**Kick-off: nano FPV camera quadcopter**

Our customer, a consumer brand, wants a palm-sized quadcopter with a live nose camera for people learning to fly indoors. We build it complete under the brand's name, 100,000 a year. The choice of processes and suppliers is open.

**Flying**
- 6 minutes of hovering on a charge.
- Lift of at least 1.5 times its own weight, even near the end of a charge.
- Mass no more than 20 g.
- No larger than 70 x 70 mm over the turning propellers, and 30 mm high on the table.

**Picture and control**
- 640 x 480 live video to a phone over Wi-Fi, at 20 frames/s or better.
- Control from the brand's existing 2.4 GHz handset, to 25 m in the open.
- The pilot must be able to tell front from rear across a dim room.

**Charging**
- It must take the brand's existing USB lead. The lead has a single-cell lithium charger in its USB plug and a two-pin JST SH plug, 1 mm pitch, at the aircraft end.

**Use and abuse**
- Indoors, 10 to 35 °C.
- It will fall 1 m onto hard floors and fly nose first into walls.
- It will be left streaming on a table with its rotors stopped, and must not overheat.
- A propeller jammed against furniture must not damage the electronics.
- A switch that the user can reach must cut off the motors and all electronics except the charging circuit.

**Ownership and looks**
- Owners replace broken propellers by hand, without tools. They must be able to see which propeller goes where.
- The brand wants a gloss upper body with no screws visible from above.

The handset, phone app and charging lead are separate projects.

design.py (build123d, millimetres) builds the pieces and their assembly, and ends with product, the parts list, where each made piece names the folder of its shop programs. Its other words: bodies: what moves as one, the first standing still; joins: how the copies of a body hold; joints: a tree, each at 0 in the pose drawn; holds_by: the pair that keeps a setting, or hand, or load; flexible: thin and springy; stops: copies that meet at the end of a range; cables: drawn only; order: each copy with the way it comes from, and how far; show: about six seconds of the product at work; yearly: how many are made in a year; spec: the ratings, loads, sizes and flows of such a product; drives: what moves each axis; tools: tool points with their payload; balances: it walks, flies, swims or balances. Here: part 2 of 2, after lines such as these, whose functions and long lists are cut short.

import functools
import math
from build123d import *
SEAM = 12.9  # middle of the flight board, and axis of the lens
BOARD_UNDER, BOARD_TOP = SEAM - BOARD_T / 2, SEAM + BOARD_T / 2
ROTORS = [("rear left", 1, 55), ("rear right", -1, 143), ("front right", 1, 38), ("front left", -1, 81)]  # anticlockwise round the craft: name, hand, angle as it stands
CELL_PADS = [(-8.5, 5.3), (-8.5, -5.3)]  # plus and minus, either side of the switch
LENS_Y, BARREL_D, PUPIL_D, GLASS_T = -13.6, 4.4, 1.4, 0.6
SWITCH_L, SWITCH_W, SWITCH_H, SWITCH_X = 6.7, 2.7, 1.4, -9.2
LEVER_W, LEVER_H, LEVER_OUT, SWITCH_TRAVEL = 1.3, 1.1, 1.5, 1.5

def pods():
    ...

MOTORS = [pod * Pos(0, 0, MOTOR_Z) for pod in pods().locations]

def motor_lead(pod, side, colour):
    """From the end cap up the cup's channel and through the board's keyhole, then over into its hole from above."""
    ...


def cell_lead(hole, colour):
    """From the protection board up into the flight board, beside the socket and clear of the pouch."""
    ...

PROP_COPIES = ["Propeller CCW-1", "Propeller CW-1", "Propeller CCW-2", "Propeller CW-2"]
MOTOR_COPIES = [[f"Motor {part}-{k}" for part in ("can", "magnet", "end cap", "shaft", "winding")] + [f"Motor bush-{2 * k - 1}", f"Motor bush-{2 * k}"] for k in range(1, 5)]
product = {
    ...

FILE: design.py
    "joins": [
        *[[prop, f"Motor shaft-{k}", "press"] for k, prop in enumerate(PROP_COPIES, 1)],
        *[[f"Motor can-{k}", "Lower shell-1", "press"] for k in range(1, 5)],
        ["Canopy-1", "Lower shell-1", "snap"],
        *[[f"Pin header-{k}", board, "solder"] for k in (1, 2) for board in ("Flight board-1", "Video board-1")],
        ["Aerial-1", "Flight board-1", "solder"],
        # cushion and film are self-adhesive, and no glue is spread
        *[["Cell cushion-1", other, "glue"] for other in ("Flight board-1", "Cell-1")],
        ["Insulator-1", "Cell-1", "glue"],
        ["Power switch-1", "Flight board-1", "solder"],
        ["Charge socket-1", "Flight board-1", "solder"],
        ["Camera socket-1", "Video board-1", "solder"],
    ],
    "joints": [
        *[{"name": name, "type": "hinge", "on": "airframe", "moves": f"{name} rotor", "at": list(place.position), "axis": [0, 0, 1]} for (name, _, _), place in zip(ROTORS, MOTORS)],
        {"name": "power", "type": "slide", "on": "airframe", "moves": "lever", "at": [SWITCH_X, SWITCH_TRAVEL / 2, BOARD_TOP + SWITCH_H / 2], "axis": [0, -1, 0], "range": [0, SWITCH_TRAVEL],
         "holds_by": ["Switch lever-1", "Power switch-1"]},
    ],
    "stops": [{"joint": "power", "at": end, "between": ["Switch lever-1", "Power switch-1"]} for end in (0, SWITCH_TRAVEL)],
    # Direct drive, 0.5 mN m/A and 2 ohm. At 3.7 V a motor runs 47600 rpm on 0.3 mN m and 0.6 A, and its propeller lifts 9 g (7.6 g at 3.3 V): less 10% of
    # downwash on the arms and spokes, 1.85 (1.56) times the weight. Hovering takes 35000 rpm, 0.16 mN m and 3.2 W for the four
    "drives": [{"joint": name, "by": [f"Motor can-{k}", f"Motor shaft-{k}"], "rated": 0.0002, "peak": 0.0003, "speed": 48000 * 6, "brake": False} for k, (name, _, _) in enumerate(ROTORS, 1)],
    "tools": [{"on": "Camera-1", "at": [0, LENS_Y, SEAM], "payload_kg": 0}],
    "balances": True,
    # Rails
    #   VBAT  cell, 3.7 V, on two 1 mm leads to J1 of the flight board: 1.4 A hovering, 2.7 A at full throttle, 4.2 A for some 50 ms in the step between them.
    #         Four stalled motors take 5 to 7.5 A, which the cell's bursts, its 9 A trip, the leads, the copper and the MOSFETs (Q5 35 A, Q1 to Q4 5.7 A) all bear.
    #         Charge socket J3 lies across the cell behind the 0.75 A resettable fuse F1; the charger is in the USB lead
    #   VSW   VBAT behind the high-side MOSFET Q5, which the power switch turns on; off, it cuts motors, lamps and both boards. It sags to 2.6 V in that step
    #   3V0   flight board U4, 30 mA: controller U1, gyro and accelerometer U2 (I2C), 2.4 GHz radio U3 (SPI) with its aerial; all three run down to 2.4 V
    #   3V3   video board U2, buck-boost from 2.4 to 5.5 V, 250 mA of 500: Wi-Fi processor U1 with its chip aerial, and the camera through its flex.
    #         U1 encodes 640 x 480 as JPEG in hardware: 25 frames/s of 20 kB are 4 Mbit/s
    # Loads
    #   motors on J5 to J8, 0.6 A each and 1.9 A stalled: low-side MOSFETs Q1 to Q4 with freewheel diodes, two leads each up the cup's channel; no brakes, encoders or fans
    #   corner lamps D5 to D8 (green ahead, red behind) on the flight board; video board on the two headers: VSW, seven grounds, serial both ways
    # Heat: the video board's 0.9 W go down the headers' ten pins into the flight board's planes, whose arms lie in the downwash. It runs 13 K over that board,
    #   at about 75 C when it streams on the ground with the rotors still
    # Both processors are loaded before the shells close; their firmware, which also stops a blocked motor, is no part of this design
    "cables": [
        *[motor_lead(pod, side, colour) for pod, (_, hand, _) in zip(pods().locations, ROTORS) for side, colour in zip((1, -1), ("white", "black") if hand > 0 else ("red", "blue"))],
        *[cell_lead(pad, colour) for pad, colour in zip(CELL_PADS, ("red", "black"))],
    ],
    "order": [
        {"put": ["Lower shell-1"]},
        {"group": "electronics", "steps": [
            {"put": ["Flight board-1"]},
            {"put": ["Power switch-1", "Switch lever-1"], "from": [0, 0, 1], "travel": 5},
            {"put": ["Pin header-1", "Pin header-2", "Aerial-1"], "from": [0, 0, 1], "travel": 5},
            {"put": ["Charge socket-1"], "from": [0, 0, -1], "travel": 5},
            {"put": ["Cell cushion-1"], "from": [0, 0, -1], "travel": 5},
            {"group": "cell", "steps": [{"put": ["Cell-1", "Cell protection-1"]}, {"put": ["Insulator-1"], "from": [-1, 0, 0], "travel": 5}]},
            {"put": ["@cell"], "from": [0, 0, -1], "travel": 12},  # it sticks to the cushion; its leads come up through the board and are soldered from above
        ]},
        {"put": ["@electronics"], "from": [0, 0, 1], "travel": 15},
        *[{"put": copies, "from": [0, 0, 1], "travel": 15} for copies in MOTOR_COPIES],  # each is pressed down to its crossbar, then soldered from above
        {"group": "video", "steps": [{"put": ["Video board-1"]}, {"put": ["Camera socket-1"], "from": [0, 0, 1], "travel": 5}]},
        {"put": ["@video"], "from": [0, 0, 1], "travel": 8},
        {"put": ["Camera-1", "Camera lens-1", "Camera flex-1", "Camera stiffener-1"], "from": [0, 0, 1], "travel": 10},  # then its flex is bowed into the socket
        {"put": ["Canopy-1"], "from": [0, 0, 1], "travel": 15},
        {"put": PROP_COPIES, "from": [0, 0, 1], "travel": 8},
        {"put": [f"Screw-{k}" for k in range(1, 5)], "from": [0, 0, -1], "travel": 18},  # the four latches hold the craft together while it is turned over
    ],
    "show": [
        {"move": {"power": SWITCH_TRAVEL}, "seconds": 0.6},
        {"light": True, "seconds": 0.4},
        {"move": {name: hand * 360 for name, hand, _ in ROTORS}, "seconds": 1.2},  # arming
        {"move": {name: hand * 1800 for name, hand, _ in ROTORS}, "seconds": 2, "steady": True},  # climb
        {"move": {name: hand * (3600 if hand > 0 else 2880) for name, hand, _ in ROTORS}, "seconds": 2, "steady": True},  # yaw: one diagonal runs faster
    ],
    "spec": {
        "grams": 17,
        "size": [67.9, 67.9, 25.8],
        "volts": 3.7, "watts": 5.1, "run_hours": 0.1,  # 3.2 W for the rotors, 1.1 for the boards and 0.8 of losses use 92% of the cell; full throttle takes 10 W
    },
}
